Subject: hand-loaded via filler for ceramic sheets

We sell process equipment to makers of multilayer ceramic circuits. Small plants and laboratories need a stand-alone machine that presses conductor paste through a stencil into the punched vias of unfired sheets. An operator lays each sheet in and takes it out by hand.

Sheets are 152 or 203 mm square. On the larger size, the vias lie in the middle 160 mm square. Two marks near one edge are 130 or 170 mm apart. Stencils come on 21 inch (533.4 mm) frames. We order these new, so fittings can be added. Filling force must be adjustable up to 1,500 N. Stencil openings must meet the vias within 0.05 mm, even if the sheet was laid 10 mm off and 2.5 degrees askew. Machine time is at most 25 s a sheet. Stencils must change without tools.

One person works standing. The sheet should lie 850 to 1,100 mm above the floor, with its middle no more than 600 mm from the machine's edge. There should be nothing to open or close when loading. The machine needs a CE mark, with safety distances to EN ISO 13855.

It must roll through a doorway 1,400 mm wide and 2,100 mm high with the signal lamp taken off, stand on 1,400 x 2,100 mm of floor, and weigh no more than 1,100 kg. Customers have one 230 V, 16 A socket with a C19 lead, and air at 6 bar in 8 mm tube. Keep the draw to 2 kW. The display has a VESA 100 mount.

We expect to build 30 a year in our own sheet-metal and machine shop, with two fitters. There is no budget for moulds, dies or casting patterns. Please aim for a works cost of 60,000 euros.

# The design

## What the paste force asks for

The filling force is 1,500 N. A 220 mm blade covers the 203 mm sheet. It lands 133 mm before the table's middle and lifts 97 mm past it, 17 mm beyond the last via. At landing, the force tips everything under the sheet. The blade also drags the stencil sideways. I assume friction of 0.5 at most, so 750 N.

## From the operator's hand to the stencil

| Question | Chosen | Rejected, and why |
|---|---|---|
| Loading | Table shuttles 700 mm from an open bay to the stencil | Loading under the stencil: the sheet's middle would lie 267 mm in under the frame |
| Alignment | Four supports in a pinwheel | Stacked x, y and turntable: 1,500 N x 0.133 m = 200 N m would pass through one pivot |
| Force | Air cylinders | Servo presses: two more motors and drives, and a stiff press must correct for the bridge's bow |
| Closing the gap | Stencil comes down | Table goes up: its lift would carry the 1,500 N |
| Hand safety | Two start buttons held through the cycle | Light curtain: frees the hands, but adds cost |
| Base | Milled plate on a welded frame | Casting: needs a pattern |

The shuttle's line lies 60 mm towards the operator, so the table's middle is 525 mm from the edge.

## Shifting and turning the sheet

Two cameras find the marks. They slide by hand to between 126 and 176 mm apart, which saves two motors.

Each support has a lower slide, a crossed roller pivot and an upper slide at right angles. Two drives push along x and one along y; the fourth support follows. An error of 10 mm in both directions with 2.5° takes 15.8 mm of the 19.5 mm available each way.

In mid-travel the supports stand at ±120 mm, over the shuttle's four rail carriages, so the force goes almost straight down. At landing, each near support takes 1,500 x (133 + 120) / 240 / 2 = 790 N. The size 15 carriages are rated at 11.4 kN.

## Pressing and wiping

A 63 mm piston has 3,117 mm², so 1,500 N needs 4.8 bar. A 50 mm piston would need 7.6 bar, more than the supply. One blade fills and the second scrapes on the way back. Each blade holder rocks ±2° to level itself.

The bridge is 30 mm aluminium on rails 634 mm apart. At the guide bores the stress is 750 N x 232 mm / 13,500 mm³ = 13 MPa. It bows about 0.3 mm, which the air follows.

Two 25 mm rods guide each head. Drag bends them to 375 N x 188 mm / 1,534 mm³ = 46 MPa at the lower bush.

## Locating the stencil

The frame slides in from the rear. Four air clamps hold it, each with 157 N at 5 bar. The front pair also drives a round and a diamond pin through steel lugs on the frame into hardened bushes, with 0.02 mm play in the lug and, as drill bushes are bored to F7, 0.033 to 0.048 mm in the bush.

The holder runs on four 25 mm posts. One motor turns both lift screws through belts, which saves a second servo. Ball screws run back under load, so the motor has a brake.

## Force at each axis

| Axis | Need | Rated force at 90 % efficiency |
|---|---|---|
| Shuttle | 50 kg (estimate) at 5 m/s²: 250 N; up to 750 N of drag for 0.8 s in each stroke | 720 N; peak 2,160 N |
| Alignment along y | Up to 750 N of drag | 900 N |
| Stencil lift | About 20 kg: 200 N | 2,870 N |
| Blade stroke | 750 N drag | 1,350 N |
| Camera slide | A few kilograms, level | 900 N |

Motors, ball screws, rails, bearings, cylinders, load cells and cameras are bought.

## A true bed on a welded frame

The bed is 750 x 1,540 x 25.4 mm, about 230 kg, and its seats are milled in one set-up. It stands on six pads with peel-off shims, so the frame needs no machining after welding. If all 1,500 N hung midway between pads 720 mm apart, it would sag 0.05 mm.

## Pieces without tooling

At 30 a year, the shop cuts its own pieces from stock.

| Family | Material | Process, and what it asks |
|---|---|---|
| Frame | S235 box tube, 76.2 x 4.76 | Sawn, drilled, welded; square ends |
| Bed | S235 plate | Plasma-cut, milled; seats open from above |
| Covers, doors | Mostly DC01 sheet, 1.52 mm | Laser-cut, folded; inside radius equals thickness |
| Plates, beams, brackets | 6061-T6 | Milled; rounded pockets |
| Posts, guide rods | Hardened shafting | Cut, tapped, ground |
| Stencil frame; lugs | 6063-T6 tube; C45 | Mitred, welded; milled |
| Windows | Polycarbonate, 5 mm | Routed |
| Blades | Polyurethane | Cut from bevelled strip |

## Leads, air and stopping

An energy chain serves the shuttle. Its fixed end lies at mid-travel, so it needs 350 + π x 55 mm plus about 40 mm at each end: 600 mm. A free bow serves the bridge.

Behind the lift-off panels, the drives and mains terminals lie under a screwed cover; those of inlet and isolator, on the rear panel, are shrouded. Doors and lift-off panels have coded switches. A steel shroud, welded over each start button and open towards the operator, keeps the pressing hand from reaching on to the shuttle. The shrouds rise 20 mm above the sheet's level, and the stop button lies free between them. Releasing a start button shuts the valves and brakes the drives; 0.1 s later their torque goes and the lift's brake closes.

## Building and servicing it

Weld and paint the frame, then fit the cabinet. Screw columns and posts to the bed, hang the lift drive under it and bolt it down. Shuttle, supports and table follow, then holder, beams and bridge. The front clamps are screwed down with their pins in the bushes. Hood, deck, cameras and panels go on last.

Stencils leave through the rear doors. The table's porous insert lies under a rim with eight screws. A second insert, for 152 mm sheets, is packed with each machine; the model's parts list holds only the first, so this one must be ordered besides.

## Check against the brief

| Target | Verdict |
|---|---|
| Both sheet sizes, 160 mm field | Met, with an insert for each size; changing them takes a key. On the 200 mm field a 152 mm sheet would leave 24 mm open on every side, so its own insert has a field 152 - 3 = 149 mm square, the same margin as on the large one |
| Marks 130 and 170 mm apart | Met: 126 to 176 mm |
| 1,500 N, adjustable | Met: 1,560 N at 5 bar and 1,870 N at 6 bar, before seal friction |
| Sheet 10 mm off, 2.5° askew | Travel met. Holding to be tested: the porous field is 200 mm square, so an 8 inch sheet 10 mm off leaves 8.5 mm of it open, as does a 6 inch sheet on its 149 mm field |
| 0.05 mm | Missed by the sum. With 750 N of drag the posts could bend 0.07 mm if their ends pivot, a quarter of that if held fast. The pins' play adds up to (0.02 + 0.048) / 2 = 0.034 mm, so even the better case comes to 0.051 mm. The posts must be thicker and the bushes bored closer; then the errors of cameras and slides must be added, and the whole tested |
| 25 s | To be tested: travel alone takes about 14 s at full speed |
| 21 inch stencil, no tools | Met; each frame needs two lugs |
| Height; reach | Met: 970 mm; 525 mm |
| Nothing to open | Met; the operator holds both buttons for the whole cycle |
| CE, EN ISO 13855 | Missed: a second person is not protected. Fixed clear screens must close the bay all round except at the operator's place, and this adds cost. Their height and fixing must be worked out, and whether anyone can still reach over them or past the operator. For the operator, to be tested: unshrouded buttons would need 1,600 x 0.1 + 250 = 410 mm, and the shuttle plate passes about 220 mm away. The shrouds cut the need to 160 mm plus any longer stopping time, so the measured stopping time may be 220 / 1,600 = 0.137 s at most |
| Doorway | Met: 1,242 mm over handles, 1,900 mm high, on castors |
| Floor space | Met: 1,242 x 1,852 mm |
| 1,100 kg | About 900 kg, an estimate; to be weighed. On an uneven floor three of the four castors carry it all, at the limit 1,100 / 3 = 367 kg each. They are rated at 400 kg; castors for 300 kg would only just carry the estimate |
| 230 V, 16 A; 2 kW | Inlet met. Draw to be tested: shuttle, stroke, 24 V supply and display come to 1.4 kW before drive losses |
| Air; VESA 100 | Met: push-in inlet for 8 mm tube, and 4.8 of the 6 bar needed; M4 holes 100 mm apart both ways |
| 60,000 euros | Not costed: prices of bought parts, stock and shop hours must be added up. Those hours must also show whether two fitters can build 30 a year. Air presses, one lift motor, hand-set cameras and parts without tooling serve it |

The model that follows doesn't have the bay's screens, the thicker posts or the closer bushes yet, and I won't release the machine without them.

design.py (build123d, millimetres) builds the pieces and their assembly, and ends with product, the parts list, where each made piece names the folder of its shop programs. Part 1 of 7:

FILE: design.py
"""Via-filling machine for 6 and 8 inch ceramic green sheets."""
import math
from contextlib import contextmanager

from build123d import *


# ---------------------------------------------------------------- patterns and features
UP, DOWN, RIGHT, LEFT, BACK, FRONT = (0, 0, 1), (0, 0, -1), (1, 0, 0), (-1, 0, 0), (0, 1, 0), (0, -1, 0)
CUT = Mode.SUBTRACT
PITCH = {3: 0.5, 4: 0.7, 5: 0.8, 6: 1, 8: 1.25, 9.73: 0.907, 10: 1.5, 12: 1.75, 16: 2}  # ISO coarse; 9.73 is G1/8
G18 = 9.73
CLEARANCE = {3: 3.4, 4: 4.5, 5: 5.5, 6: 6.6, 8: 9, 10: 11, 12: 13.5}  # ISO 273 medium
COUNTERBORE = {3: 6.5, 4: 8.2, 5: 10.2, 6: 11, 8: 15, 10: 18}  # for ISO 4762 heads
HEAD = {3: 5.5, 4: 7, 5: 8.5, 6: 10, 8: 13, 10: 16}  # ISO 4762
KEY = {3: 2.5, 4: 3, 5: 4, 6: 5, 8: 6, 10: 8}
LEAD_IN = 0.5
SKIN = 1.52  # 16 gauge cover sheet


def pm(value, about=0):
    """Two values, either side of about."""
    return about - value, about + value


def grid(us, vs):
    return [(u, v) for u in us for v in vs]


def row(pitch, count, about=0):
    return [about + pitch * (k - (count - 1) / 2) for k in range(count)]


def ring(circle, count=4, start=45, about=(0, 0)):
    turns = [math.radians(start + 360 * k / count) for k in range(count)]
    return [(about[0] + circle / 2 * math.cos(a), about[1] + circle / 2 * math.sin(a)) for a in turns]


def around(pattern, centres):
    """The pattern repeated about each centre."""
    return [(a + u, b + v) for a, b in centres for u, v in pattern]


def at_x(x, points):
    return [(x, y, z) for y, z in points]


def at_y(y, points):
    return [(x, y, z) for x, z in points]


def at_z(z, points):
    return [(x, y, z) for x, y in points]


def facing(point, way):
    """The place at point whose z runs along way."""
    return Plane(origin=point, x_dir=BACK if abs(way[0]) > 0.5 else RIGHT, z_dir=way).location


def across(axis, value):
    """The sketch plane square to an axis: x has (y, z), y has (x, z), z has (x, y)."""
    return {"x": Plane.YZ.offset(value), "y": Plane.XZ.offset(-value), "z": Plane.XY.offset(value)}[axis]


def pull(sketch, axis, span, mode):
    extrude(sketch.sketch, amount=abs(span[1] - span[0]), dir={"x": RIGHT, "y": BACK, "z": UP}[axis], mode=mode)


def block(x, y, z, mode=Mode.ADD):
    """A box between two values on each axis."""
    with Locations((sum(x) / 2, sum(y) / 2, sum(z) / 2)):
        Box(abs(x[1] - x[0]), abs(y[1] - y[0]), abs(z[1] - z[0]), mode=mode)


def rounded(axis, span, u, v, r, mode=Mode.ADD):
    """A rectangle with round corners, extruded over span along axis."""
    with BuildSketch(across(axis, min(span))) as sketch:
        with Locations((sum(u) / 2, sum(v) / 2)):
            RectangleRounded(abs(u[1] - u[0]), abs(v[1] - v[0]), r)
    pull(sketch, axis, span, mode)


def outline(axis, span, corners, mode=Mode.ADD):
    """A polygon extruded over span along axis; a corner's third number is its radius."""
    with BuildSketch(across(axis, min(span))) as sketch:
        with BuildLine():
            Polyline(*[c[:2] for c in corners], close=True)
        make_face()
        for u, v, r in (c for c in corners if len(c) == 3):
            fillet(sketch.vertices().sort_by_distance((u, v, 0))[0], r)
    pull(sketch, axis, span, mode)


def turned(profile, mode=Mode.ADD):
    """A profile of (diameter, z) revolved about z."""
    with BuildSketch(Plane.XZ) as sketch:
        with BuildLine():
            Polyline(*[(d / 2, z) for d, z in profile], close=True)
        make_face()
    revolve(sketch.sketch.faces(), axis=Axis.Z, mode=mode)


def pegs(points, way, d, length, mode=Mode.ADD):
    with Locations(*[facing(p, way) for p in points]):
        Cylinder(d / 2, length, align=(Align.CENTER, Align.CENTER, Align.MIN), mode=mode)


def hexagon(z, flats, mode=Mode.ADD):
    with BuildSketch(Plane.XY.offset(min(z))) as sketch:
        RegularPolygon(flats / 2, 6, major_radius=False)
    pull(sketch, "z", z, mode)


def drilled(points, way, d, depth):
    pegs(points, way, d, depth, CUT)


def cleared(points, way, m, depth, sunk=0):
    """Clearance holes for screws of size m, counterbored by sunk."""
    drilled(points, way, CLEARANCE[m], depth)
    if sunk:
        drilled(points, way, COUNTERBORE[m], sunk)


def tapped(points, way, m, depth, blind=True):
    """Threads at their major diameter; under a blind one the tap drill runs three pitches on."""
    drilled(points, way, m, depth)
    if blind:
        drilled(points, way, round(m - PITCH[m] + 0.01, 1), depth + 3 * PITCH[m])


def seat(points, way, d, depth):
    """Bores for bearings, pilots and dowels, each with its lead-in."""
    drilled(points, way, d, depth)
    if d < 8:  # room under the reamer
        drilled(points, way, round(d - 0.2, 1), depth + 1)
    with Locations(*[facing(p, way) for p in points]):
        Cone(d / 2 + LEAD_IN, d / 2, LEAD_IN, align=(Align.CENTER, Align.CENTER, Align.MIN), mode=CUT)


def folded(axis, span, line, t=SKIN, inside=None):
    """Sheet along a line of points, the metal on its left, each corner bent to an inside radius, by default of t."""
    points = [Vector(*p) for p in line]
    ways = [(b - a).normalized() for a, b in zip(points, points[1:])]
    lefts = [Vector(-w.Y, w.X) for w in ways]
    with BuildSketch(across(axis, min(span))) as sketch:
        with BuildLine():
            for shift in (0, t):
                last = points[0] + lefts[0] * shift
                for k, corner in enumerate(points[1:-1]):
                    side = math.copysign(1, ways[k].cross(ways[k + 1]).Z)
                    r = (inside or t) + (t if side > 0 else 0)
                    centre = corner - ways[k] * r * math.tan(math.radians(ways[k].get_angle(ways[k + 1]) / 2)) + lefts[k] * side * r
                    arc = [centre + n * (shift - side * r) for n in (lefts[k], (lefts[k] + lefts[k + 1]).normalized(), lefts[k + 1])]
                    Line(last, arc[0])
                    ThreePointArc(*arc)
                    last = arc[2]
                Line(last, points[-1] + lefts[-1] * shift)
            Line(points[0], points[0] + lefts[0] * t)
            Line(points[-1], points[-1] + lefts[-1] * t)
        make_face()
    pull(sketch, axis, span, Mode.ADD)


def flat(span, t=SKIN, inside=None):
    """What stays flat of a span that is bent at both ends."""
    return span[0] + t + (inside or t), span[1] - t - (inside or t)


def tray(x, z, depth, t=SKIN, inside=None):
    """A panel with its face on y = 0 and four flanges towards +y."""
    folded("z", flat(z, t, inside), [(x[0], depth), (x[0], 0), (x[1], 0), (x[1], depth)], t, inside)
    folded("x", flat(x, t, inside), [(depth, z[1]), (0, z[1]), (0, z[0]), (depth, z[0])], t, inside)


# ---------------------------------------------------------------- sizes: body
WIDTH, LENGTH, HEIGHT = 1170, 1800, 1900
SIDE = WIDTH / 2
PANEL_Z = (100, 664)
BAND_Z = (665, 700)
WAIST = BAND_Z[1]
DECK_Z, HOUSING_Z = 940, 1295
HOOD_Y, BEVEL = 736, 55
SHOULDER = HEIGHT - BEVEL
AXIS_X = 60  # the shuttle's line lies right of the middle

# Frame: welded box tube
TUBE, TUBE_WALL, TUBE_R = 76.2, 4.76, 6
FRAME_INSET, LEG_L = 20, 577
PAN_T, FLOOR_T = 3.04, 2.28
FRAME_TOP = WAIST - PAN_T
FRAME_LOW = FRAME_TOP - LEG_L
FLOOR_Z = FRAME_LOW + TUBE
LEG_X = SIDE - FRAME_INSET - TUBE / 2
LEG_Y = (FRAME_INSET + TUBE / 2, LENGTH / 2, LENGTH - FRAME_INSET - TUBE / 2)
BAY_Y = ((LEG_Y[0] + LEG_Y[1]) / 2, (LEG_Y[1] + LEG_Y[2]) / 2)
LONG_RAIL_L, CROSS_RAIL_L = LEG_Y[1] - LEG_Y[0] - TUBE, 2 * LEG_X - TUBE
BEARER_Y = (250, 1620)
MAGNET_D, MAGNET_H, MAGNET_STUD = 25, 18.5, 8
MAGNET_Z = PANEL_Z[1] - SKIN - MAGNET_D / 2 - (FRAME_TOP - TUBE / 2)  # from a rail's middle: a panel's top flange rests on them
MAGNET_SPAN = {"long": 300, "cross": 400}
PANEL_PIN_D, PANEL_PIN_L, PANEL_PIN_Z = 8, 11, PANEL_Z[1] - 3.5  # stands in a notch of a panel's top flange
GUARD_SWITCH, GUARD_SWITCH_T, ACTUATOR_T, GUARD_SWITCH_PITCH, GUARD_SWITCH_Z = (54, 16), 10, 6, 40, 638  # coded magnetic safety switch
FOOT_PAD_T, CORNER_PAD_L, CASTOR_OFF = 19.05, 210, 135
PAD_Z = FRAME_LOW - FOOT_PAD_T
CASTOR_HOLES, CASTOR_PLATE = grid(pm(26), pm(26)), 5
CASTOR_H, CASTOR_WHEEL, CASTOR_TRAIL = 96, 65, 22
FOOT_D, FOOT_H, FOOT_STUD = 80, 35, 110
BED_Z, BED_T, BED_PAD = 734, 25.4, 56
BED_SHIM, BED_HOLE, BED_WASHER = 1, 13.5, 4  # peeled shims and wide holes take up the welded frame's error
HEAD_ROOM_D = 22  # holes in the pan under the screw heads of the bed's underside
BED_PAD_T = BED_Z - BED_T - BED_SHIM - FRAME_TOP
BED_PADS = grid(pm(280), (BEARER_Y[0], LEG_Y[1], BEARER_Y[1]))  # from the shuttle's line

# Covers
PANEL_DEEP, SEAM = 18, 2
SIDE_PANEL_W = LENGTH / 2 - FRAME_INSET - SEAM
SIDE_PANEL_OFF = round(BAY_Y[0] - FRAME_INSET - SIDE_PANEL_W / 2)  # a side panel's middle lies so far from its rail's, to either side
PULL_W, PULL_H, PULL_RIM, PULL_DEEP, PULL_LIP, PULL_Z = 118, 48, 5, 28, 12, 556
PULL_SPAN = {"front": 318, "side": 218}
COVER_FOOT, COVER_SCREW, LAP = 122, 108, 25  # flanges that stand on the waist pan
FIX_X = SIDE - COVER_SCREW
DECK_FIX_Y, DECK_FIX_X, END_FIX_X = (140, 420, 690), (-400, 0, 320), 415
HOOD_FIX_Y, HOOD_FIX_X, HOOD_FOOT_Y = (830, 1270, 1540), pm(300), 800
CLINCH_HOLE = {5: 6.4, 6: 8.7}
DECK_END = HOOD_Y - 1.5
DECK_STRIP, LEDGE_X, LEDGE_LOW, HOUSING_X = 50, -160, 750, -295
HOUSING_OPEN_Y, HOUSING_OPEN_Z = (60, 710), 1252
HOUSING_WINDOW = ((120, 597), (982, 1150))
CONSOLE_X, CONSOLE_Z, CONSOLE_LIP = 367, 905, 30
CONSOLE_SLOPE = math.degrees(math.atan2(DECK_Z - CONSOLE_Z, SIDE - CONSOLE_X))
CONSOLE = Pos(CONSOLE_X, 0, DECK_Z) * Rot(0, CONSOLE_SLOPE, 0)  # on the sloping top, from its inner edge
START_BUTTONS, PALE_BUTTONS, STOP_BUTTON = [(124, 90), (124, 435)], [(54, 190), (54, 258), (54, 326)], (124, 258)
SHROUD_X, SHROUD_W, SHROUD_H = (-40, 80), 110, 65  # from a start button's axis; longer than a thumb, so the whole hand stays under it
BUTTON_HOLE = 22.3  # IEC 60947-5-1, 22 mm
BEZEL_D, BEZEL_H, BARREL_D, BARREL_L, CONTACT_L, STOP_D = 29.5, 7, 22, 14, 52, 40
MOUSE_PAD, MOUSE_PAD_T, MOUSE_AT = ((35, 195), (572, 728)), 3, (120, 630)
POWER_BUTTON = (452, 786)
OPENING_X, OPENING_Z, BED_NOTCH = (-280, 535), 1210, (-325, 750)
FRONT_WINDOW, FRONT_WINDOW_Z = pm(470), (1326, 1714)
WINDOW_FRAME, WINDOW_FRAME_Z = pm(510), (1296, 1744)
WINDOW_SCREWS = grid(pm(497), (1308, 1732))
WINDOW_R, PANE_T, PANE_LAP = 40, 5, 25
CORNER_LAP = 35
DOOR_Z, DOOR_Y, DOOR_H, DOOR_DEEP, DOOR_GAP = 1275, 1273, 974, 15, 3
DOOR_W = {"side": 470, "rear": 515}
DOOR_WINDOW_H, DOOR_STILE = 852, 67.5
HINGE_Z, HINGE_W, HINGE_H, HINGE_T, HINGE_AXIS, DOOR_SWING = 354, 34, 55, 6, 7, 110
HINGE_STUDS = grid([18], pm(17))  # from the hinge's axis
HANDLE_IN, HANDLE_SPAN, HANDLE_OUT, HANDLE_D = 31, 110, 36, 10
CATCH_T, CATCH_X, CATCH_Z, DOOR_SWITCH_X = 3.04, 60, 468, 130
TOWER_AT, TOWER_D, TOWER_BASE, TOWER_LAMP = (480, 1600), 58, 133, 56
TOWER_SCREWS, TOWER_FLANGE_T = ring(72, 3, 90), 5
POST_AT, POST_D, POST_L, POST_FLANGE = (-440, 357), 35, 330, 120
POST_SCREWS, POST_FLANGE_T, POST_CLAMP_H, POST_CLAMP_BACK = ring(96), 8, 36, POST_D / 2 + 12
POST_CHANNEL_X, POST_CHANNEL_W, POST_CHANNEL_H, POST_CHANNEL_T = (-558, -299), 110, 30, 3.04
MONITOR_W, MONITOR_H, MONITOR_Z, MONITOR_TURN = 430, 342, 1596, -8
MONITOR_SCREEN, MONITOR_HUMP, MONITOR_T = (396, 306), (300, 230), 50
MONITOR_OFF, MONITOR_BACK, MONITOR_PLATE_T = 110, 65, 10  # beside and before the post
VESA = grid(pm(50), pm(50))  # VESA MIS-D 100, M4
POST_CLAMP_SCREWS = grid(pm(15), [0])
MONITOR_HOLE, LEDGE_WAY = (-500, 560), (-500, 715)

# Ways for cables and air through the waist pan
LIFT_WINDOW = pm(381, AXIS_X), (1030, 1330)
PAN_WAYS = CONSOLE_WAY, CAMERA_WAY, LEFT_WAY, RIGHT_WAY = (462, 550), (-400, 350), (-400, 1450), (462, 770)
HEAD_WAY, GLAND_HOLE, GLAND_L, GLAND_STUD, BUNDLE_D = (-400, 1080), 32.5, 28, 11, 24
CLIP_W, CLIP_T, CLIP_SCREW = 14, 1.5, 21
CLIP_Z = BUNDLE_D / 2 + CLIP_T
WAY_D, GROMMET_D, GROMMET_WALL, GROMMET_FLANGE = 44, 30, 3, 1.8

# Cabinet
BACKPLATE_W, BACKPLATE_H, BACKPLATE_DEEP, BACKPLATE_T, BACKPLATE_BEND = 720, 400, 60, 4.76, 8
BACKPLATE_FEET = grid((-300, 0, 300), [35])
DRIVE_PLATE = Pos(200, BAY_Y[0], FLOOR_Z + FLOOR_T) * Rot(0, 0, 90)
AIR_PLATE = Pos(-150, BAY_Y[1], FLOOR_Z + FLOOR_T) * Rot(0, 0, -90)
DRIVE_COVER_OUT, DRIVE_COVER_LAP, DRIVE_COVER_SCREWS = 220, 48, grid([38], (60, 340))
ENTRY_AT, ENTRY, ENTRY_RIM, ENTRY_T = (-160, 230), (70, 110), 16, 6  # the leads' way through its rear wall
ENTRY_SCREWS = grid(pm(ENTRY[0] / 2 + 9), pm(ENTRY[1] / 2 - 5))
DEVICES = {  # width, height, depth, places on the backplate
    "Small drive": (40, 150, 130, grid(row(70, 4, -190), [300])),
    "Large drive": (65, 150, 160, grid(row(95, 3, 150), [300])),
    "Power supply": (97, 159, 30, [(200, 105)]),
    "Mains filter": (55, 85, 45, [(300, 105)]),
    "Computer": (220, 150, 60, [(-220, 290)]),
    "Valve manifold": (170, 90, 60, [(220, 290)]),
    "Pressure regulator": (50, 90, 55, grid((60, 140), [110])),
    "Air service unit": (170, 140, 70, [(-200, 110)]),
}
DRIVE_PLATE_DEVICES = ("Small drive", "Large drive", "Power supply", "Mains filter")
AIR_PLATE_DEVICES = ("Computer", "Valve manifold", "Pressure regulator", "Air service unit")
DEVICE_TAB, DEVICE_EAR = 3, 8
DIN_H, FAN_T, HINGE_STUD_L = 7.5, 25, 10
DIN_AT, DIN_L, DIN_SCREWS = (-105, 105), 460, (-215, 0, 215)  # EN 60715 top hat rail, 35 x 7.5
DIN_DEVICES = {  # width, height, depth, places along the rail
    "Terminal strip": (90, 60, 45, [-160]),
    "Motion controller": (100, 100, 75, [-55]),
    "Safety relay": (40, 100, 110, [16]),
    "Contactor": (45, 80, 90, [60, 110]),
    "Circuit breaker": (36, 85, 70, [165]),
    "Earth bar": (40, 60, 45, [207]),
}
BOARD_AT, BOARD_W, BOARD_H, BOARD_T, BOARD_LIFT = (10, 290), 130, 80, 1.6, 10
BOARD_HOLES, TERMINAL_Y = grid((-60, 0, 60), pm(35)), 33
BOARD_OUTPUTS = dict(zip(("GREEN", "AMBER", "RED", "FANS", "IONISER"), row(11.5, 4, -28) + [11]))
BOARD_TERMINALS = {"SUPPLY": (-46.5, TERMINAL_Y), "INPUTS": (30.5, TERMINAL_Y), **{name: (x, -TERMINAL_Y) for name, x in BOARD_OUTPUTS.items()}}
FANS, FAN_HOLES, FAN_SIZE = grid((-330, -170), [480]), grid(pm(52.5), pm(52.5)), 120  # on the rear panel, seen from behind
ISOLATOR_AT, MAINS_AT, AIR_INLET_AT = (400, 540), (400, 270), (280, 270)
INLET, INLET_FLANGE_T, INLET_DEEP, INLET_SCREWS = (32, 24), 3, 26, grid(pm(21), [0])  # IEC 60320 C20
PANEL_FIXINGS = grid(pm(MAGNET_SPAN["cross"]), (FRAME_LOW + TUBE / 2 + MAGNET_Z, FRAME_TOP - TUBE / 2 + MAGNET_Z))

# Earth: a flush M4 stud or a screw of its own for each lead
EARTH_STUDS = {"Cabinet floor": (330, 960), "Hood right": (510, 950), "Console": (520, 470), "Housing wall": (-510, 300)}
PANEL_EARTH, AIR_PLATE_EARTH, BED_EARTH, SHUTTLE_EARTH = (200, 10), (300, 110), (-100, 1280), (130, 290)
LUG_PLATE, LUG_L, LUG_AXIS = 0.8, 19, 3


def opening(kind):
    """Half the width of the hole that a pair of doors fills."""
    return DOOR_W[kind] + DOOR_GAP + SEAM


def hinge_studs(kind):
    return [(s * (opening(kind) - DOOR_GAP / 2 + u), z + v) for s in (-1, 1) for z in pm(HINGE_Z) for u, v in HINGE_STUDS]


def door_window(kind):
    return (DOOR_STILE, DOOR_W[kind] - DOOR_STILE), pm(DOOR_WINDOW_H / 2)


def device_holes(name):
    w, h = DEVICES[name][:2]
    return grid(pm(w / 2 - 12) if w > 90 else [0], pm(h / 2 + DEVICE_EAR))


def moved(place, points):
    """Points of the plan, taken into the frame that place stands in."""
    return [tuple((place * Pos(*p)).position)[:2] for p in points]


# ---------------------------------------------------------------- sizes: bought motion parts
class Sizes:
    def __init__(self, **sizes):
        self.__dict__.update(sizes)


# Profile rails: w, high, waist and screw m of the rail; h over rail and block; block size and its tapped holes
RAIL_25 = Sizes(w=23, high=22, waist=16.6, pitch=60, m=6, screw_l=25, sunk=9, h=40, gap=5.5, wide=48, long=84, steel=58, holes=grid(pm(17.5), pm(17.5)), thread=6, deep=8)
RAIL_20 = Sizes(w=20, high=17.5, waist=14.6, pitch=60, m=5, screw_l=20, sunk=8.5, h=30, gap=4.6, wide=44, long=77.5, steel=50.5, holes=grid(pm(18), pm(16)), thread=5, deep=6)
RAIL_15 = Sizes(w=15, high=15, waist=11, pitch=60, m=4, screw_l=20, sunk=5.3, h=28, gap=4.3, wide=34, long=61.4, steel=39.4, holes=grid(pm(13), pm(13)), thread=4, deep=5)
RAIL_15F = Sizes(**{**vars(RAIL_15), "h": 24, "wide": 30, "holes": grid(pm(15), pm(19)), "flange": 8.9, "over": 47})
RAIL_12 = Sizes(w=12, high=8, waist=10, pitch=25, m=3, screw_l=10, sunk=4.5, h=13, gap=3, wide=27, long=34.7, steel=21.7, holes=grid(pm(7.5), pm(10)), thread=3, deep=3.5)
# Ball screws with flanged nuts; journal, lock thread and drive end; the flanged support unit that takes the journal
SCREW_20 = Sizes(d=20, lead=10, nut_d=36, nut_l=57, flange=58, flange_t=10, flats=44, holes=ring(47), m=6, journal=15, journal_l=47, lock=15, end=12,
                 unit=52, unit_t=15, pilot=40, unit_holes=ring(50), unit_m=5, unit_screw_l=25)
SCREW_16 = Sizes(d=16, lead=5, nut_d=28, nut_l=50, flange=48, flange_t=10, flats=40, holes=ring(38), m=5, journal=12, journal_l=36, lock=12, end=10,
                 unit=44, unit_t=10, pilot=36, unit_holes=ring(44), unit_m=4, unit_screw_l=20)
SCREW_10 = Sizes(d=10, lead=2, nut_d=18, nut_l=28, flange=35, flange_t=5, flats=22, holes=grid(pm(11.7), pm(6.75)), m=4, journal=8, journal_l=35, lock=10, end=6,
                 unit=35, unit_t=9, pilot=28, unit_holes=ring(35), unit_m=3, unit_screw_l=16)
# AC servo motors with 40, 60 and 80 mm flanges
SERVO_100 = Sizes(side=40, long=100, flange=5, pilot=30, holes=ring(46), m=4, screw_l=12, shaft=8, shaft_l=25, torque=0.32)
SERVO_400 = Sizes(side=60, long=125, flange=7, pilot=50, holes=ring(70), m=5, screw_l=16, shaft=14, shaft_l=30, torque=1.27)
SERVO_400B = Sizes(**{**vars(SERVO_400), "long": 160})
SERVO_750 = Sizes(side=80, long=140, flange=8, pilot=70, holes=ring(90), m=6, screw_l=16, shaft=19, shaft_l=35, torque=2.39)
PILOT_L, PLUG_H, PLUG_AT = 3, 12, (45, 18)  # power and encoder plugs, from the motor's tail
# Brackets that hold support unit and motor in line: axis height h, the coupling's pocket, the feet
SHUTTLE_DRIVE = Sizes(screw=SCREW_20, motor=SERVO_400, h=36, w=72, top=68, long=87, wall=16, pocket=56, r=10, floor=12, m=6, screw_l=25, feet=grid(pm(19), (28, 59)), pins=grid([0], (26, 61)), coupling=(34, 44), pinch=(4, 12, 11.5, 4), coupling_at=32, end_l=20)
STROKE_DRIVE = Sizes(screw=SCREW_20, motor=SERVO_750, h=45, w=92, top=88, long=97, wall=18, pocket=68, r=10, floor=14, m=6, screw_l=30, feet=grid(pm(24), (29, 67)), pins=grid([0], (28, 69)), coupling=(40, 50), pinch=(4, 12, 14, 4), coupling_at=32, end_l=20)
STAGE_DRIVE = Sizes(screw=SCREW_10, motor=SERVO_100, h=24, w=44, top=46, long=66, wall=14, pocket=32, r=7, floor=7, m=4, screw_l=16, feet=grid(pm(9.5), (24, 44)), pins=[], coupling=(20, 28), pinch=(3, 8, 7, 2), coupling_at=26, end_l=9)
BEARING_6002, BEARING_626 = (15, 32, 9, 20.4), (6, 19, 6, 10.2)  # bore, outside, width, inner ring
CIRCLIPS = {15: (14.3, 1, 2.2, 3.3), 6: (5.7, 0.7, 1.3, 1.5)}  # DIN 471: groove, thickness, width, gap
PIVOT = Sizes(bore=20, od=70, b=12, race=41.5, inner=ring(28, 6, 0), outer=ring(57, 6, 0), sunk=3.3)  # crossed roller bearing
SHAFT_D, BUSH_D, BUSH_FLANGE, BUSH_FLANGE_T, BUSH_HOLES, BUSH_SUNK = 25, 40, 62, 8, ring(51), 5.1
BUSH_L, LONG_BUSH_L, COLLAR_D, COLLAR_L = 59, 112, 45, 15
COLLAR_PINCH = (5, 16, 17.5, 5)  # screw across a slit: thread, length, distance from the axis, its seat's distance from the slit
HTD5 = Sizes(pitch=5, belt=9, hub_l=8, rim=1.5, face=11, under=0.57, back=1.2, groove=2.1)
GT2 = Sizes(pitch=2, belt=6, hub_l=7, rim=1, face=7, under=0.25, back=0.4, groove=0.75)
DATUM_D, PIN_D, STOP_PIN_D, PIN_PRESS = 4, 5, 8, 0.02  # rails lie against the thin pins; the thick ones stop driven slides
PIN_L = {DATUM_D: 10, PIN_D: 20, STOP_PIN_D: 24}
PIN_IN = {DATUM_D: 7, PIN_D: 8, STOP_PIN_D: 14}
BUMPER_BORE, BUMPER_D, BUMPER_H, BUMPER_OFF = 7.8, 14, 8, 14  # urethane sleeves on the thick pins meet the nut's lug, beside its screw
SHAFT_FLAT, WASHER_T = 0.5, 1.6
BUFFER_D, BUFFER_L, BUFFER_Z, BUFFER_STUD = 20, 20, 50, 10
STOP_W, STOP_L, STOP_H, STOP_SUNK = 42, 35, 62, 32
STOP_SCREWS = grid(pm(13), [8])
SENSOR_L, SENSOR_W, SENSOR_H, SENSOR_SCREW, SENSOR_GAP = 24, 12, 10, 15, 2

# ---------------------------------------------------------------- sizes: bed and shuttle (x from the shuttle's line, z from the bed's top)
BED = Pos(AXIS_X, 0, BED_Z)
BED_X, BED_Y = pm(375), (130, 1670)
LOAD_Y, SHUTTLE_TRAVEL, OVERRUN = 380, 700, 5
PRINT_Y = LOAD_Y + SHUTTLE_TRAVEL
SHUTTLE_RAIL_X, SHUTTLE_RAIL_L, RAIL_SEAT, BLOCK_Y = 120, 1060, 2, 120
SHUTTLE_RAIL_Y = LOAD_Y + SHUTTLE_TRAVEL / 2
SHUTTLE_THREAD = (300, 1160)
SHUTTLE_Z, SHUTTLE_T, SHUTTLE_X, SHUTTLE_Y = 72, 18, pm(210), (-210, 485)
SPACER_Z, SPACER_L = RAIL_25.h - RAIL_SEAT, 2 * BLOCK_Y + RAIL_25.long
SHUTTLE_BLOCKS = grid(pm(SHUTTLE_RAIL_X), pm(BLOCK_Y))
SHUTTLE_STOPS = [Pos(SHUTTLE_RAIL_X, SHUTTLE_RAIL_Y) * Rot(0, 0, a) * Pos(0, (SHUTTLE_TRAVEL + SPACER_L) / 2 + OVERRUN + BUFFER_L) for a in (180, 0)]
SHUTTLE_SENSORS = [Pos(SHUTTLE_RAIL_X + RAIL_25.wide / 2 + SENSOR_GAP, y) for y in pm(SHUTTLE_TRAVEL / 2 + BLOCK_Y + RAIL_25.steel / 2 + 2, SHUTTLE_RAIL_Y)]  # trip 3 before the buffers
NUT_BLOCK_W, NUT_BLOCK_L, NUT_BLOCK_LOW, NUT_BLOCK_SCREWS = 64, 40, 24, grid(pm(24), pm(11))
STAND_W, STAND_T, STAND_FOOT, STAND_SCREWS = 76, 16, 20, grid(pm(30), [-8])
SCALE_X, SCALE_L, SCALE_H, SCALE_HEAD_SCREWS = -175, 840, 45, grid([0], pm(20))
SCALE_SCREWS = grid([SCALE_X], pm(SCALE_L / 2 - 10, SHUTTLE_RAIL_Y))
HARNESS_HOLE, MOTOR_HOLE, BED_WAY_D = (250, 1290), (70, 1300), 32
# Cover over the shuttle's screw; it passes through the nut block
SCREW_COVER_W, SCREW_COVER_H, SCREW_COVER_Z, SCREW_COVER_Y = 66, 14, 65, (260, 1156)
SCREW_COVER_POSTS = grid(pm(20), (SCREW_COVER_Y[0] + 10, SCREW_COVER_Y[1] - 10))
YOKE_W, YOKE_SCREWS = 112, grid(pm(47), pm(11))
# Energy chain: 40 x 25 inside, 600 long; its fixed end lies at the middle of the travel
CHAIN_X, CHAIN_W, CHAIN_H, CHAIN_WALL, CHAIN_R, CHAIN_END_L, CHAIN_LAP = 239, 50, 35, 5, 55, 50, 40
CHAIN_Y, CHAIN_SCREWS, CHAIN_TAB = 290, grid(pm(12), [CHAIN_END_L - 8]), 18
CHAIN_FIXED = Pos(CHAIN_X, LOAD_Y + CHAIN_Y + SHUTTLE_TRAVEL / 2, SKIN)
CHAIN_ARM_H = SKIN + 2 * CHAIN_R - SHUTTLE_Z - SHUTTLE_T
CHAIN_MOVING = Pos(CHAIN_X, CHAIN_Y, CHAIN_ARM_H)  # from the shuttle plate's top
CHAIN_ARM_SCREWS = grid([199], pm(15, CHAIN_Y + CHAIN_END_L / 2))
TROUGH_Y, TROUGH_H = (LOAD_Y + CHAIN_Y - CHAIN_LAP - 90, CHAIN_FIXED.position.Y + CHAIN_END_L + 10), 24
TROUGH_SCREWS = grid(pm(12, CHAIN_X), [TROUGH_Y[0] + 10])
COVER_X, COVER_Y, COVER_H, COVER_LIP, COVER_SKIRT = 165, (215, 480), 131, 22, 55
COVER_SCREWS = grid(pm(COVER_X + 13), (250, 445))
COVER_EXIT, SCALE_WAY = (410, 50), (-150, 245)
EJECTOR_AT, JUNCTION_AT = (-90, 340), (60, 340)
DEVICES.update({"Vacuum ejector": (60, 110, 70, []), "Junction box": (80, 120, 55, []), "Head box": (60, 80, 30, []), "Camera box": (26, 30, 20, []), "Ioniser supply": (24, 30, 30, [])})

# Alignment stage: four supports in a pinwheel
SUPPORT_AT, ALIGN, FOLLOW = 120, 19.5, 21  # driven and following slides travel so far each way
SUPPORTS = [Rot(0, 0, 90 * k) * Pos(-SUPPORT_AT, -SUPPORT_AT) for k in range(4)]
SUPPORT_NAMES = ("U", "V", "W", "idler")
STAGE_RAIL_L, SADDLE, SADDLE_T, CAP_T, STAGE_SCREW_OFF, STAGE_THREAD = 110, 74, 12, 9, 60, (-74, -2)
SADDLE_TOP = RAIL_15.h + SADDLE_T
CAP_Z = SADDLE_TOP + PIVOT.b
STAGE_Z = CAP_Z + CAP_T + RAIL_15F.h  # above the shuttle plate
LUG_T, LUG_SCREWS = 10, grid((-20, -31), [RAIL_15.h + SADDLE_T / 2])
PIN_OFF = 12
STAGE_DATUM = grid(pm(42), [-(RAIL_15.w + DATUM_D) / 2])
STAGE_BRACKET = Pos(STAGE_THREAD[1] + SCREW_10.unit_t, -STAGE_SCREW_OFF) * Rot(0, 0, -90)
STAGE_SENSOR = Pos(RAIL_15.steel / 2, RAIL_15.wide / 2 + SENSOR_GAP) * Rot(0, 0, 90)  # the carriage's edge passes it in mid-travel

# Table
STAGE_PLATE, STAGE_PLATE_T, TABLE, TABLE_T, RIM_T = 370, 13, 330, 40, 8
INSERT, INSERT_LAP, INSERT_T, INSERT_R = 230, 10, 6, 12
POROUS_FIELD = 200  # the rest of the face is glazed shut, so the sheet covers all that draws air; 6 inch sheets take an insert with a field of 149
RIB, RIB_PITCH, CHANNEL_DEEP, SEAL, SEAL_R, SEAL_GROOVE = 40, 53, 6, 238, 12, (3.8, 2.5)  # a 3 mm cord under the insert's step, squeezed 17 %
TABLE_SCREWS = grid(pm(146), pm(50))
RIM_SCREWS = [p for p in grid(row(310 / 2, 3), row(310 / 2, 3)) if p != (0, 0)]
PORT_X, PORT_Z, ELBOW_OUT = pm(2 * RIB_PITCH), 18, 14
SIDE_PORT_Y = pm(66)  # on the right: a spare port, plugged, and a test point for a gauge
TABLE_STRIP_L, TABLE_STRIP_W, TABLE_STRIP_H = 290, 15, 12
TABLE_STRIP_SCREWS = grid(row(80, 4), [TABLE_T - TABLE_STRIP_H / 2])
SHEET, SHEET_T = 203, 0.2  # 8 inch green sheet
SHEET_Z = SHUTTLE_Z + SHUTTLE_T + STAGE_Z + STAGE_PLATE_T + TABLE_T + RIM_T + SHEET_T

# ---------------------------------------------------------------- sizes: print station (y from the stencil's middle)
STATION = BED * Pos(0, PRINT_Y, 0)
PORTAL_X, COLUMN_W, COLUMN_D, COLUMN_H, COLUMN_Y = 340, 50, 60, 416, (-260, 450)
COLUMN_SCREWS = grid([0], pm(14))
BEAM_X, BEAM_H, BEAM_SUNK = (305, 365), 100, 55
BEAM_Y = (COLUMN_Y[0] - COLUMN_D / 2, COLUMN_Y[1] + COLUMN_D / 2)
BEAM_TOP = COLUMN_H + BEAM_H
POSTS, POST_SEAT = grid(pm(PORTAL_X), pm(120)), 3
LIFT, LIFT_OVERRUN, LIFT_THREAD, LIFT_END = 10, 1, 300, 60
LIFT_TEETH, LIFT_MOTOR_TEETH, LIFT_BELT_C, LIFT_BELT_ANGLE, LIFT_LEVELS = 40, 20, 124, 120, (-30, -56)
LIFT_MOTOR = (PORTAL_X + LIFT_BELT_C * math.cos(math.radians(LIFT_BELT_ANGLE)), LIFT_BELT_C * math.sin(math.radians(LIFT_BELT_ANGLE)))
IDLER_AT, IDLER_TEETH, IDLER_THROW, IDLER_HUB = (-220, 104), 20, 2, (-BED_T - LIFT_LEVELS[0], 16)  # its eccentric tightens the long belt
IDLER_SCREW = (IDLER_AT[0] + IDLER_THROW, IDLER_AT[1])
LIFT_PLATE_Z, LIFT_PLATE_T, LIFT_HANGERS = -88, 8, grid(pm(64), pm(40))
PULLEY_GUARD_X, PULLEY_GUARD_L, PULLEY_GUARD_LOW, PULLEY_GUARD_SCREWS = (363, 388), 200, -32, grid([368], pm(70))
PULLEY_GUARDS = [Rot(0, 0, a) for a in (0, 180)]
HANGER_D, HANGER_L, LIFT_POST_L = 14.3, -BED_T - LIFT_PLATE_Z - LIFT_PLATE_T, COLUMN_H + 2 * POST_SEAT
STENCIL, STENCIL_BAR, STENCIL_WALL, STENCIL_R = 533.4, 25.4, 2, 2.5  # 21 inch frame
FOIL, FOIL_T, MESH = 420, 0.1, 525  # the foil hangs taut in a border of mesh; area ratio of its apertures 1.0
STENCIL_PLAY, MOUTH_FLARE, MOUTH_L, FOIL_RELIEF = 1.5, 6, 25, 2  # the pocket only guides the frame to the register pins
VIAS, VIA_D = grid(row(20, 9), row(20, 9)), 0.4
HOLDER_T, HOLDER_LEDGE, HOLDER_WINDOW, HOLDER_X, HOLDER_Y, HOLDER_NOSE = 25, 6, 480, 375, (-368, 290), (300, -215)
HOLDER_Z = SHEET_Z + LIFT - HOLDER_LEDGE
WEB_X, WEB_T, WEB_Y, WEB_SCREWS = 286, 12, (-355, 170), (-320, -90, 140)
FLAG_T, FLAG_Y, FLAG_H, FLAG_NOTCH, FLAG_SCREWS = 6, (-335, -285), 62, (20, 16), grid((-328, -314), [HOLDER_T / 2])
CLAMP_AT, CLAMP_X, CLAMP_Y, CLAMP_STROKE, CLAMP_SPARE = 346, 195, 225, 20, 3
CLAMP_OPEN, BAR_MIDDLE = CLAMP_STROKE - CLAMP_SPARE, (STENCIL - STENCIL_BAR) / 2
REGISTERS = grid(pm(CLAMP_X), [-CLAMP_AT])
# Each clamp presses on its own axis: the front pair on the frame's lugs, the rear pair on its side bars
CLAMPS = [Pos(*p) for p in REGISTERS] + [Pos(s * BAR_MIDDLE, CLAMP_Y) * Rot(0, 0, -90 * s) for s in (-1, 1)]
FINGER_Z = HOLDER_LEDGE + FOIL_T + STENCIL_BAR - HOLDER_T  # above the holder
FINGER_T, FINGER_SCREWS = 10, grid(pm(12.5), [0])
# The front clamps drive pins through the lugs into bushes of the holder; they locate the stencil and take the blades' drag
REGISTER_D, REGISTER_PLAY, REGISTER_L, REGISTER_NOSE = 10, 0.02, CLAMP_OPEN - 1, 5
REGISTER_SHANK_D, REGISTER_SHANK_L = 6, 9
REGISTER_BUSH_D, REGISTER_BUSH_L = 15, 12  # DIN 179
STENCIL_LUG_W, STENCIL_LUG_T, STENCIL_LUG_END, STENCIL_LUG_SCREWS = 30, 6.3, 14, grid(pm(8), [CLAMP_AT - BAR_MIDDLE])
LUG_NUT_D, LUG_NUT_L = 7, 11
SLOT_GUARD_Y, SLOT_GUARD_H, SLOT_GUARD_FOOT, SLOT_GUARD_SCREWS = -288, 102, 24, grid((-250, 0, 250), [-302])  # slides behind the front tie
CLAMP_BODY, CLAMP_PLATE_T, CLAMP_RODS = (64, 36, 60), 8, grid((-22, 0, 22), [0])
CLAMP_BODY_Z = FINGER_Z + FINGER_T + CLAMP_PLATE_T + CLAMP_OPEN
CLAMP_SCREWS, GATE_T, CLAMP_BORE_Z, CLAMP_PISTON = grid(pm(11), (55, 88)), 12, 14, 6
SWITCH_L, SWITCH_W, SWITCH_OUT = 22, 5, 2  # magnetic switches in the cylinders' slots
GATE_FEET = grid(pm(27), [CLAMP_BODY[1] / 2 + GATE_T / 2])
TIE_T, TIE_Z, SHELF_T, SHELF_X, SHELF_DEEP = 20, (341, 415), 10, (-350, 462), 46
TIE_SCREWS = grid(pm(PORTAL_X), (356, 384))
TIE_Y = BEAM_Y[0] - TIE_T / 2
SHELF_SCREWS = grid((-320, 20, 320), [TIE_Y])
IONISER_X, IONISER_L, IONISER_SUPPLY_X = 115, 330, 420
IONISER_Y = BEAM_Y[0] - SHELF_DEEP + 13
IONISER_SCREWS = grid(pm(IONISER_L / 2 + 8, IONISER_X), [IONISER_Y])
LIFT_SENSORS = [facing((HOLDER_NOSE[0] + FLAG_T + SENSOR_GAP, BEAM_Y[0], z), FRONT) for z in row(40, 3, HOLDER_Z + HOLDER_T / 2)]  # down, home, up
REAR_TIE_Y, REAR_TIE_SCREWS = (265, 375), grid(pm(PORTAL_X), (290, 345))
STROKE, STROKE_RAIL_X, STROKE_RAIL_L, STROKE_X, STROKE_BLOCK_Y = 150, 317, 500, -190, 42
SET_DOWN, SWEEP = 95, 135  # a blade lands 32 inside the table's edge, and leaves 17 beyond the last via
STROKE_THREAD = (TIE_Y + STAND_T / 2, 260)
BRIDGE_X, BRIDGE_Y, BRIDGE_T = 345, 85, 30
BRIDGE_Z = BEAM_TOP + RAIL_20.h
STROKE_BLOCKS = grid(pm(STROKE_RAIL_X), pm(STROKE_BLOCK_Y))
STROKE_DATUM = grid([-STROKE_RAIL_X - (RAIL_20.w + DATUM_D) / 2], pm(180))  # the left rail is the master
STROKE_STOPS = [Pos(s * sum(BEAM_X) / 2, 0) * Rot(0, 0, a) * Pos(0, STROKE + BRIDGE_Y + BUFFER_L) for s in (-1, 1) for a in (180, 0)]
STROKE_SENSORS = [Pos(-STROKE_RAIL_X - RAIL_20.wide / 2 - SENSOR_GAP, y) * Rot(0, 0, 180) for y in pm(207)]  # trip 10 before the buffers
TRAY_W, TRAY_H, TRAY_END, TRAY_Z = 80, 14, 30, 384
TRAY_SCREWS = grid(pm(15, STROKE_X), [COLUMN_H - TIE_T / 2])
HEAD_BOX_AT, HEAD_CLIP = (-165, 0), Pos(-STROKE_RAIL_X, 0)

# Filling heads (z from the bridge's underside)
HEADS = [Rot(0, 0, a) * Pos(0, 43) for a in (180, 0)]
HEAD_NAMES, FILL_FORCE = ("fill", "scrape"), 1500
PRESS, CYLINDER, CYLINDER_L, CYLINDER_HOLES, ROD_D, ROD_OUT = 40, 75.5, 89, grid(pm(28.25), pm(28.25)), 16, 8  # ISO 21287, bore 63
CYLINDER_PORTS, CLAMP_PORTS, FITTING_L = grid([0], (20, 78)), grid(pm(12), [0]), 8
CYLINDER_SWITCHES = [(-18, 28), (18, 65)]  # head down, head up
GUIDES, GUIDE_L, SLEEVE_D, SLEEVE_L = grid(pm(85), [0]), 241, 63.5, 114  # two bushes a rod, 100 apart
GUIDE_SEAT = 18
CROSSHEAD_Z, CROSSHEAD_L, CROSSHEAD_Y, CROSSHEAD_H, FORK_W, FORK_ROOF = -130, 220, (-26, 20), 75, 20, 37
CELL_D, CELL_H, CELL_SCREWS, PUSH_ROD_D, PUSH_STUD = 40, 30, grid(pm(14), [0]), 19, 13
PUSH_ROD_L = BRIDGE_T - ROD_OUT - CROSSHEAD_Z - CELL_H
ROCK, ROCK_DROP, ROCK_HALF, ROCK_SHOULDER = 2, 20, 75, (12, 30)  # the holder rocks until a corner meets the fork's roof
ROCK_Z = CROSSHEAD_Z - FORK_ROOF - ROCK_DROP
BLADE_HOLDER_TOP = ROCK_Z + (ROCK_DROP - ROCK_HALF * math.sin(math.radians(ROCK))) / math.cos(math.radians(ROCK))
BLADE_L, BLADE_T, BLADE_H, BLADE_SQUEEZE, BLADE_FREE = 220, 9.5, 45, 0.3, 20
BLADE_GAP = PRESS - 3  # it lands on the foil with stroke to spare, so the air pressure sets its force
BLADE_Z = SHEET_Z + FOIL_T + BLADE_GAP - BRIDGE_Z
BLADE_HOLDER_Y = pm(FORK_W / 2 - 0.1)
BLADE_SCREWS, BLADE_BAR_T = grid(row(60, 4), [BLADE_Z + BLADE_H - 10]), 8

# ---------------------------------------------------------------- sizes: camera unit (z from its plate's top)
CAMERA_Z, CAMERA_PLATE_T, CAMERA_PLATE_X, CAMERA_PLATE_Y = 967, 25, (-568, -200), (100, 695)
PEDESTALS, PEDESTAL_L, PEDESTAL_W, PEDESTAL_SCREWS = grid([-265], (170, 672)), 100, 40, grid(pm(25), [0])
PEDESTAL_H = CAMERA_Z - CAMERA_PLATE_T - BED_Z
VISION_Y, CAMERA_PARK, CAMERA_TRAVEL = 530, -520, 240
CAMERA_RAIL_Y, CAMERA_RAIL_X, CAMERA_RAIL_L = pm(90, VISION_Y), -385, 360
CAMERA_SCREW_Y, CAMERA_THREAD, CAMERA_END = CAMERA_RAIL_Y[0] - STAGE_SCREW_OFF, (-503, -212), 18
CAMERA_TEETH, CAMERA_BELT_C = 30, 70
CAMERA_STAND_X = CAMERA_THREAD[0] - SCREW_10.unit_t
CAMERA_MOTOR_X, CAMERA_PULLEY_X, SMALL_STANDS, SMALL_STAND_SCREWS = -529, -539, (12, 9, 12), pm(27.5)
SMALL_STAND_FOOT, SMALL_STAND_WIDER, LOCK_NUT_WAY = 10, (0, CAMERA_BELT_C, 0), 22  # the motor's stand is also the back of the belt's guard
GUARD_X, GUARD_Y, GUARD_H, GUARD_LIP = (-564, -540), (CAMERA_SCREW_Y - CAMERA_BELT_C - 18, CAMERA_SCREW_Y + 18), 42, 16
GUARD_SCREWS = grid([-550], (GUARD_Y[0] - 10, GUARD_Y[1] + 10))
CAMERA_SENSOR = Pos(CAMERA_PARK, CAMERA_RAIL_Y[1] + RAIL_15.wide / 2 + SENSOR_GAP) * Rot(0, 0, 90)
CAMERA_CABLE_AT, CAMERA_MOTOR_WAY = (-300, 225), (-420, 245)
LEDGE_WAYS = [CAMERA_CABLE_AT, CAMERA_MOTOR_WAY, LEDGE_WAY]
ARM_W, ARM_L, MAST_T, MAST_H, MAST_SCREWS = 60, 250, 30, 198, grid([0], pm(18))
MAST_X = ARM_L - MAST_T / 2
BAR_L, BAR_T, BAR_Z, BAR_RAIL_Z, BAR_RAIL_L = 260, 12, (178, 223), 193, 225
BAR_SCREWS = grid(pm(18), [BAR_RAIL_Z + 20])
CAMERA_SPAN, CAMERA_SET, CAMERA_MOUNT_T, THUMB_Z = 88, 25, 8, 22
CAMERA_BODY, CAMERA_L, CAMERA_LOW, LENS_L, LIGHT_D, LIGHT_H = 29, 42, -70, 40, 50, 15
EXTENSION = 5  # the sheet, 137 from the sensor, needs 7.9: this ring and 2.9 of the lens's own focusing travel
CAMERA_SCREWS = grid([0], pm(10, CAMERA_LOW + CAMERA_L / 2))
BAR_PINS = grid([s * y for s in (-1, 1) for y in (CAMERA_SPAN + RAIL_12.long / 2 + PIN_D / 2, CAMERA_SPAN - CAMERA_SET - RAIL_12.long / 2 - PIN_D / 2)], [BAR_RAIL_Z - 10])


def rail_holes(size, length):
    return row(size.pitch, int((length - 12) // size.pitch) + 1)


def turn(points):
    """A pattern turned from x to y."""
    return [(v, u) for u, v in points]


def follower_pins():
    return grid(pm(RAIL_15.long / 2 + FOLLOW + PIN_D / 2), [PIN_OFF])


def stop_pins(lug_x, travel, screw_y):
    """Either side of a nut's lug, whose first face stands at lug_x."""
    return grid((lug_x + travel[0] - BUMPER_D / 2, lug_x + LUG_T + travel[1] + BUMPER_D / 2), [screw_y + BUMPER_OFF])


def stage_pins():
    return stop_pins(-SADDLE / 2 - LUG_T, pm(ALIGN), -STAGE_SCREW_OFF)


def camera_pins():
    return stop_pins(CAMERA_PARK + SADDLE / 2, (-OVERRUN, CAMERA_TRAVEL), CAMERA_SCREW_Y)


def upper_pins():
    return [(-v, u) for u, v in follower_pins()]


def clip_screw(place):
    return moved(place, [(0, CLIP_SCREW)])


def sensor_screws(places):
    return [p for place in places for p in moved(place, [(SENSOR_SCREW, 0)])]


# ---------------------------------------------------------------- frame
def switch_screws(centres):
    return around(grid(pm(GUARD_SWITCH_PITCH / 2), [0]), centres)


def make_tube(length, magnets=0, middles=(0,)):
    """Box tube along x; its outer wall is tapped for a panel's magnets, and for the pin and switch at the panel's middle."""
    level = FRAME_TOP - TUBE / 2
    with BuildPart() as tube:
        rounded("x", pm(length / 2), pm(TUBE / 2), pm(TUBE / 2), TUBE_R)
        rounded("x", pm(length / 2), pm(TUBE / 2 - TUBE_WALL), pm(TUBE / 2 - TUBE_WALL), TUBE_R - TUBE_WALL, CUT)
        if magnets:
            tapped(at_y(-TUBE / 2, grid(pm(magnets), [MAGNET_Z]) + grid(middles, [PANEL_PIN_Z - level])), BACK, 5, TUBE_WALL, blind=False)
            tapped(at_y(-TUBE / 2, sorted(set(switch_screws(grid(middles, [GUARD_SWITCH_Z - level]))))), BACK, 4, TUBE_WALL, blind=False)
    return tube.part


def make_leg():
    return make_tube(LEG_L)


def make_long_rail():
    return make_tube(LONG_RAIL_L, MAGNET_SPAN["long"], pm(SIDE_PANEL_OFF))


def make_end_rail():
    return make_tube(CROSS_RAIL_L, MAGNET_SPAN["cross"])


def make_cross_rail():
    return make_tube(CROSS_RAIL_L)


def make_foot_pad():
    with BuildPart() as pad:
        block(pm(TUBE / 2), pm(TUBE / 2), (0, FOOT_PAD_T))
        tapped([(0, 0, 0)], UP, 16, FOOT_PAD_T, blind=False)
    return pad.part


def make_corner_pad():
    with BuildPart() as pad:
        block(pm(TUBE / 2), (-TUBE / 2, CORNER_PAD_L - TUBE / 2), (0, FOOT_PAD_T))
        tapped([(0, 0, 0)], UP, 16, FOOT_PAD_T, blind=False)
        tapped(at_z(0, around(CASTOR_HOLES, [(0, CASTOR_OFF)])), UP, 8, FOOT_PAD_T, blind=False)
    return pad.part


def make_bed_pad():
    with BuildPart() as pad:
        block(pm(BED_PAD / 2), pm(BED_PAD / 2), (0, BED_PAD_T))
        tapped([(0, 0, 0)], UP, 8, BED_PAD_T, blind=False)
    return pad.part


def make_cabinet_floor():
    with BuildPart() as floor:
        block(pm(SIDE - FRAME_INSET - TUBE_R), (FRAME_INSET + TUBE_R, LENGTH - FRAME_INSET - TUBE_R), (0, FLOOR_T))
        for x, y in grid(pm(LEG_X), LEG_Y):
            rounded("z", (0, FLOOR_T), pm(TUBE / 2 + 7, x), pm(TUBE / 2 + 7, y), 3, CUT)
        for y in row(24, 16, BAY_Y[0]):  # cooling air comes in under the drives
            rounded("z", (0, FLOOR_T), (280, 420), pm(3, y), 2.5, CUT)
        for plate in (DRIVE_PLATE, AIR_PLATE):
            drilled(at_z(0, moved(plate, BACKPLATE_FEET)), UP, CLINCH_HOLE[5], FLOOR_T)
        drilled(at_z(0, [EARTH_STUDS["Cabinet floor"]]), UP, 4, FLOOR_T)
    return floor.part


def cover_fixings():
    """Where screws go up through the pan: console, console end, housing wall, deck front, and the hood's right, left and rear walls."""
    return {"Console": grid([FIX_X], DECK_FIX_Y), "Console end": [(END_FIX_X, COVER_SCREW)], "Housing wall": grid([-FIX_X], DECK_FIX_Y), "Deck front": grid(DECK_FIX_X, [COVER_SCREW]),
            "Hood right": grid([FIX_X], HOOD_FIX_Y), "Hood left": grid([-FIX_X], HOOD_FIX_Y), "Hood rear": grid(HOOD_FIX_X, [LENGTH - COVER_SCREW])}

def make_waist_pan():
    """Its turned-down rim is the black band."""
    x, y = pm(SIDE - SEAM), (SEAM, LENGTH - SEAM)
    with BuildPart() as pan:
        folded("y", flat(y, PAN_T), [(x[1], BAND_Z[0]), (x[1], WAIST), (x[0], WAIST), (x[0], BAND_Z[0])], PAN_T)
        folded("x", flat(x, PAN_T), [(y[1], BAND_Z[0]), (y[1], WAIST), (y[0], WAIST), (y[0], BAND_Z[0])], PAN_T)
        for u, v in moved(BED, BED_PADS):
            rounded("z", (FRAME_TOP, WAIST), pm(BED_PAD / 2 + 10, u), pm(BED_PAD / 2 + 10, v), 5, CUT)
        rounded("z", (FRAME_TOP, WAIST), *LIFT_WINDOW, 20, CUT)
        drilled(at_z(WAIST, PAN_WAYS), DOWN, WAY_D, PAN_T)
        drilled(at_z(WAIST, moved(STATION, column_screws() + POSTS) + pedestal_screws()), DOWN, HEAD_ROOM_D, PAN_T)
        drilled(at_z(WAIST, [HEAD_WAY]), DOWN, GLAND_HOLE, PAN_T)
        drilled(at_z(WAIST, sum(cover_fixings().values(), [])), DOWN, 7.5, PAN_T)
    return pan.part


# ---------------------------------------------------------------- lower panels
def make_panel(width, pulls):
    half, end = PANEL_PIN_D / 2 + 0.3, FRAME_INSET - PANEL_PIN_L - 0.5
    notch = [(half, end), (half, PANEL_DEEP - 4), (half + 4, PANEL_DEEP)]
    with BuildPart() as panel:
        tray(pm(width / 2), PANEL_Z, PANEL_DEEP)
        outline("z", (PANEL_Z[1] - SKIN, PANEL_Z[1]), notch + [(-x, y) for x, y in notch[::-1]], CUT)
        drilled(at_z(PANEL_Z[0], [PANEL_EARTH]), UP, 4, SKIN)
        for x in pm(pulls):
            rounded("y", (0, SKIN), pm(PULL_W / 2 - PULL_RIM, x), pm(PULL_H / 2 - PULL_RIM, PULL_Z), 2, CUT)
    return panel.part


def make_front_panel():
    return make_panel(WIDTH, PULL_SPAN["front"])


def make_side_panel():
    return make_panel(SIDE_PANEL_W, PULL_SPAN["side"])


def make_rear_panel():
    with BuildPart() as panel:
        tray(pm(SIDE), PANEL_Z, PANEL_DEEP)
        drilled(at_z(PANEL_Z[0], [PANEL_EARTH]), UP, 4, SKIN)
        for x, z in FANS:
            for rise in row(12, 9):
                rounded("y", (0, SKIN), pm(round(math.sqrt(56 ** 2 - rise ** 2)), x), pm(3, z + rise), 2.5, CUT)
        cleared(at_y(0, around(FAN_HOLES, FANS)), BACK, 4, SKIN)
        drilled(at_y(0, PANEL_FIXINGS), BACK, 7.5, SKIN)
        drilled(at_y(0, [ISOLATOR_AT]), BACK, BUTTON_HOLE, SKIN)
        drilled(at_y(0, [AIR_INLET_AT]), BACK, 20.5, SKIN)
        rounded("y", (0, SKIN), *[pm(size / 2 + 0.3, middle) for size, middle in zip(INLET, MAINS_AT)], 3, CUT)
        cleared(at_y(0, around(INLET_SCREWS, [MAINS_AT])), BACK, 3, SKIN)
    return panel.part


def make_backplate(devices, m4, m3=(), sides=()):
    with BuildPart() as plate:
        tray(pm(BACKPLATE_W / 2), (0, BACKPLATE_H), BACKPLATE_DEEP, BACKPLATE_T, BACKPLATE_BEND)
        drilled(at_z(0, BACKPLATE_FEET), UP, 6, BACKPLATE_T)
        tapped(at_y(0, m4 + [p for name in devices for p in around(device_holes(name), DEVICES[name][3])]), BACK, 4, BACKPLATE_T, blind=False)
        if m3:
            tapped(at_y(0, m3), BACK, 3, BACKPLATE_T, blind=False)
        if sides:
            tapped(at_x(-BACKPLATE_W / 2, sides), RIGHT, 4, BACKPLATE_W, blind=False)
    return plate.part


def make_drive_backplate():
    return make_backplate(DRIVE_PLATE_DEVICES, around(grid(DIN_SCREWS, [0]), [DIN_AT]), sides=DRIVE_COVER_SCREWS)


def make_drive_cover():
    x, front, back, top = BACKPLATE_W / 2 + SKIN, -DRIVE_COVER_OUT, DRIVE_COVER_LAP, BACKPLATE_H + SKIN
    with BuildPart() as cover:
        folded("z", (2, top - 2 * SKIN), [(-x, back), (-x, front), (x, front), (x, back)])
        folded("x", flat(pm(x)), [(back, top), (front, top), (front, top - LAP)])
        for u, v in grid(row(130, 5), row(12, 6, BACKPLATE_H - 70)):  # the warm air leaves by slots that keep a finger out
            rounded("y", (front, front + SKIN), pm(50, u), pm(2.5, v), 2, CUT)
        rounded("x", (x - SKIN, x), *[pm(size / 2, middle) for size, middle in zip(ENTRY, ENTRY_AT)], 5, CUT)
        cleared(at_x(x, around(ENTRY_SCREWS, [ENTRY_AT])), LEFT, 4, SKIN)
        drilled(at_x(-x, DRIVE_COVER_SCREWS), RIGHT, 5, 2 * x)
    return cover.part
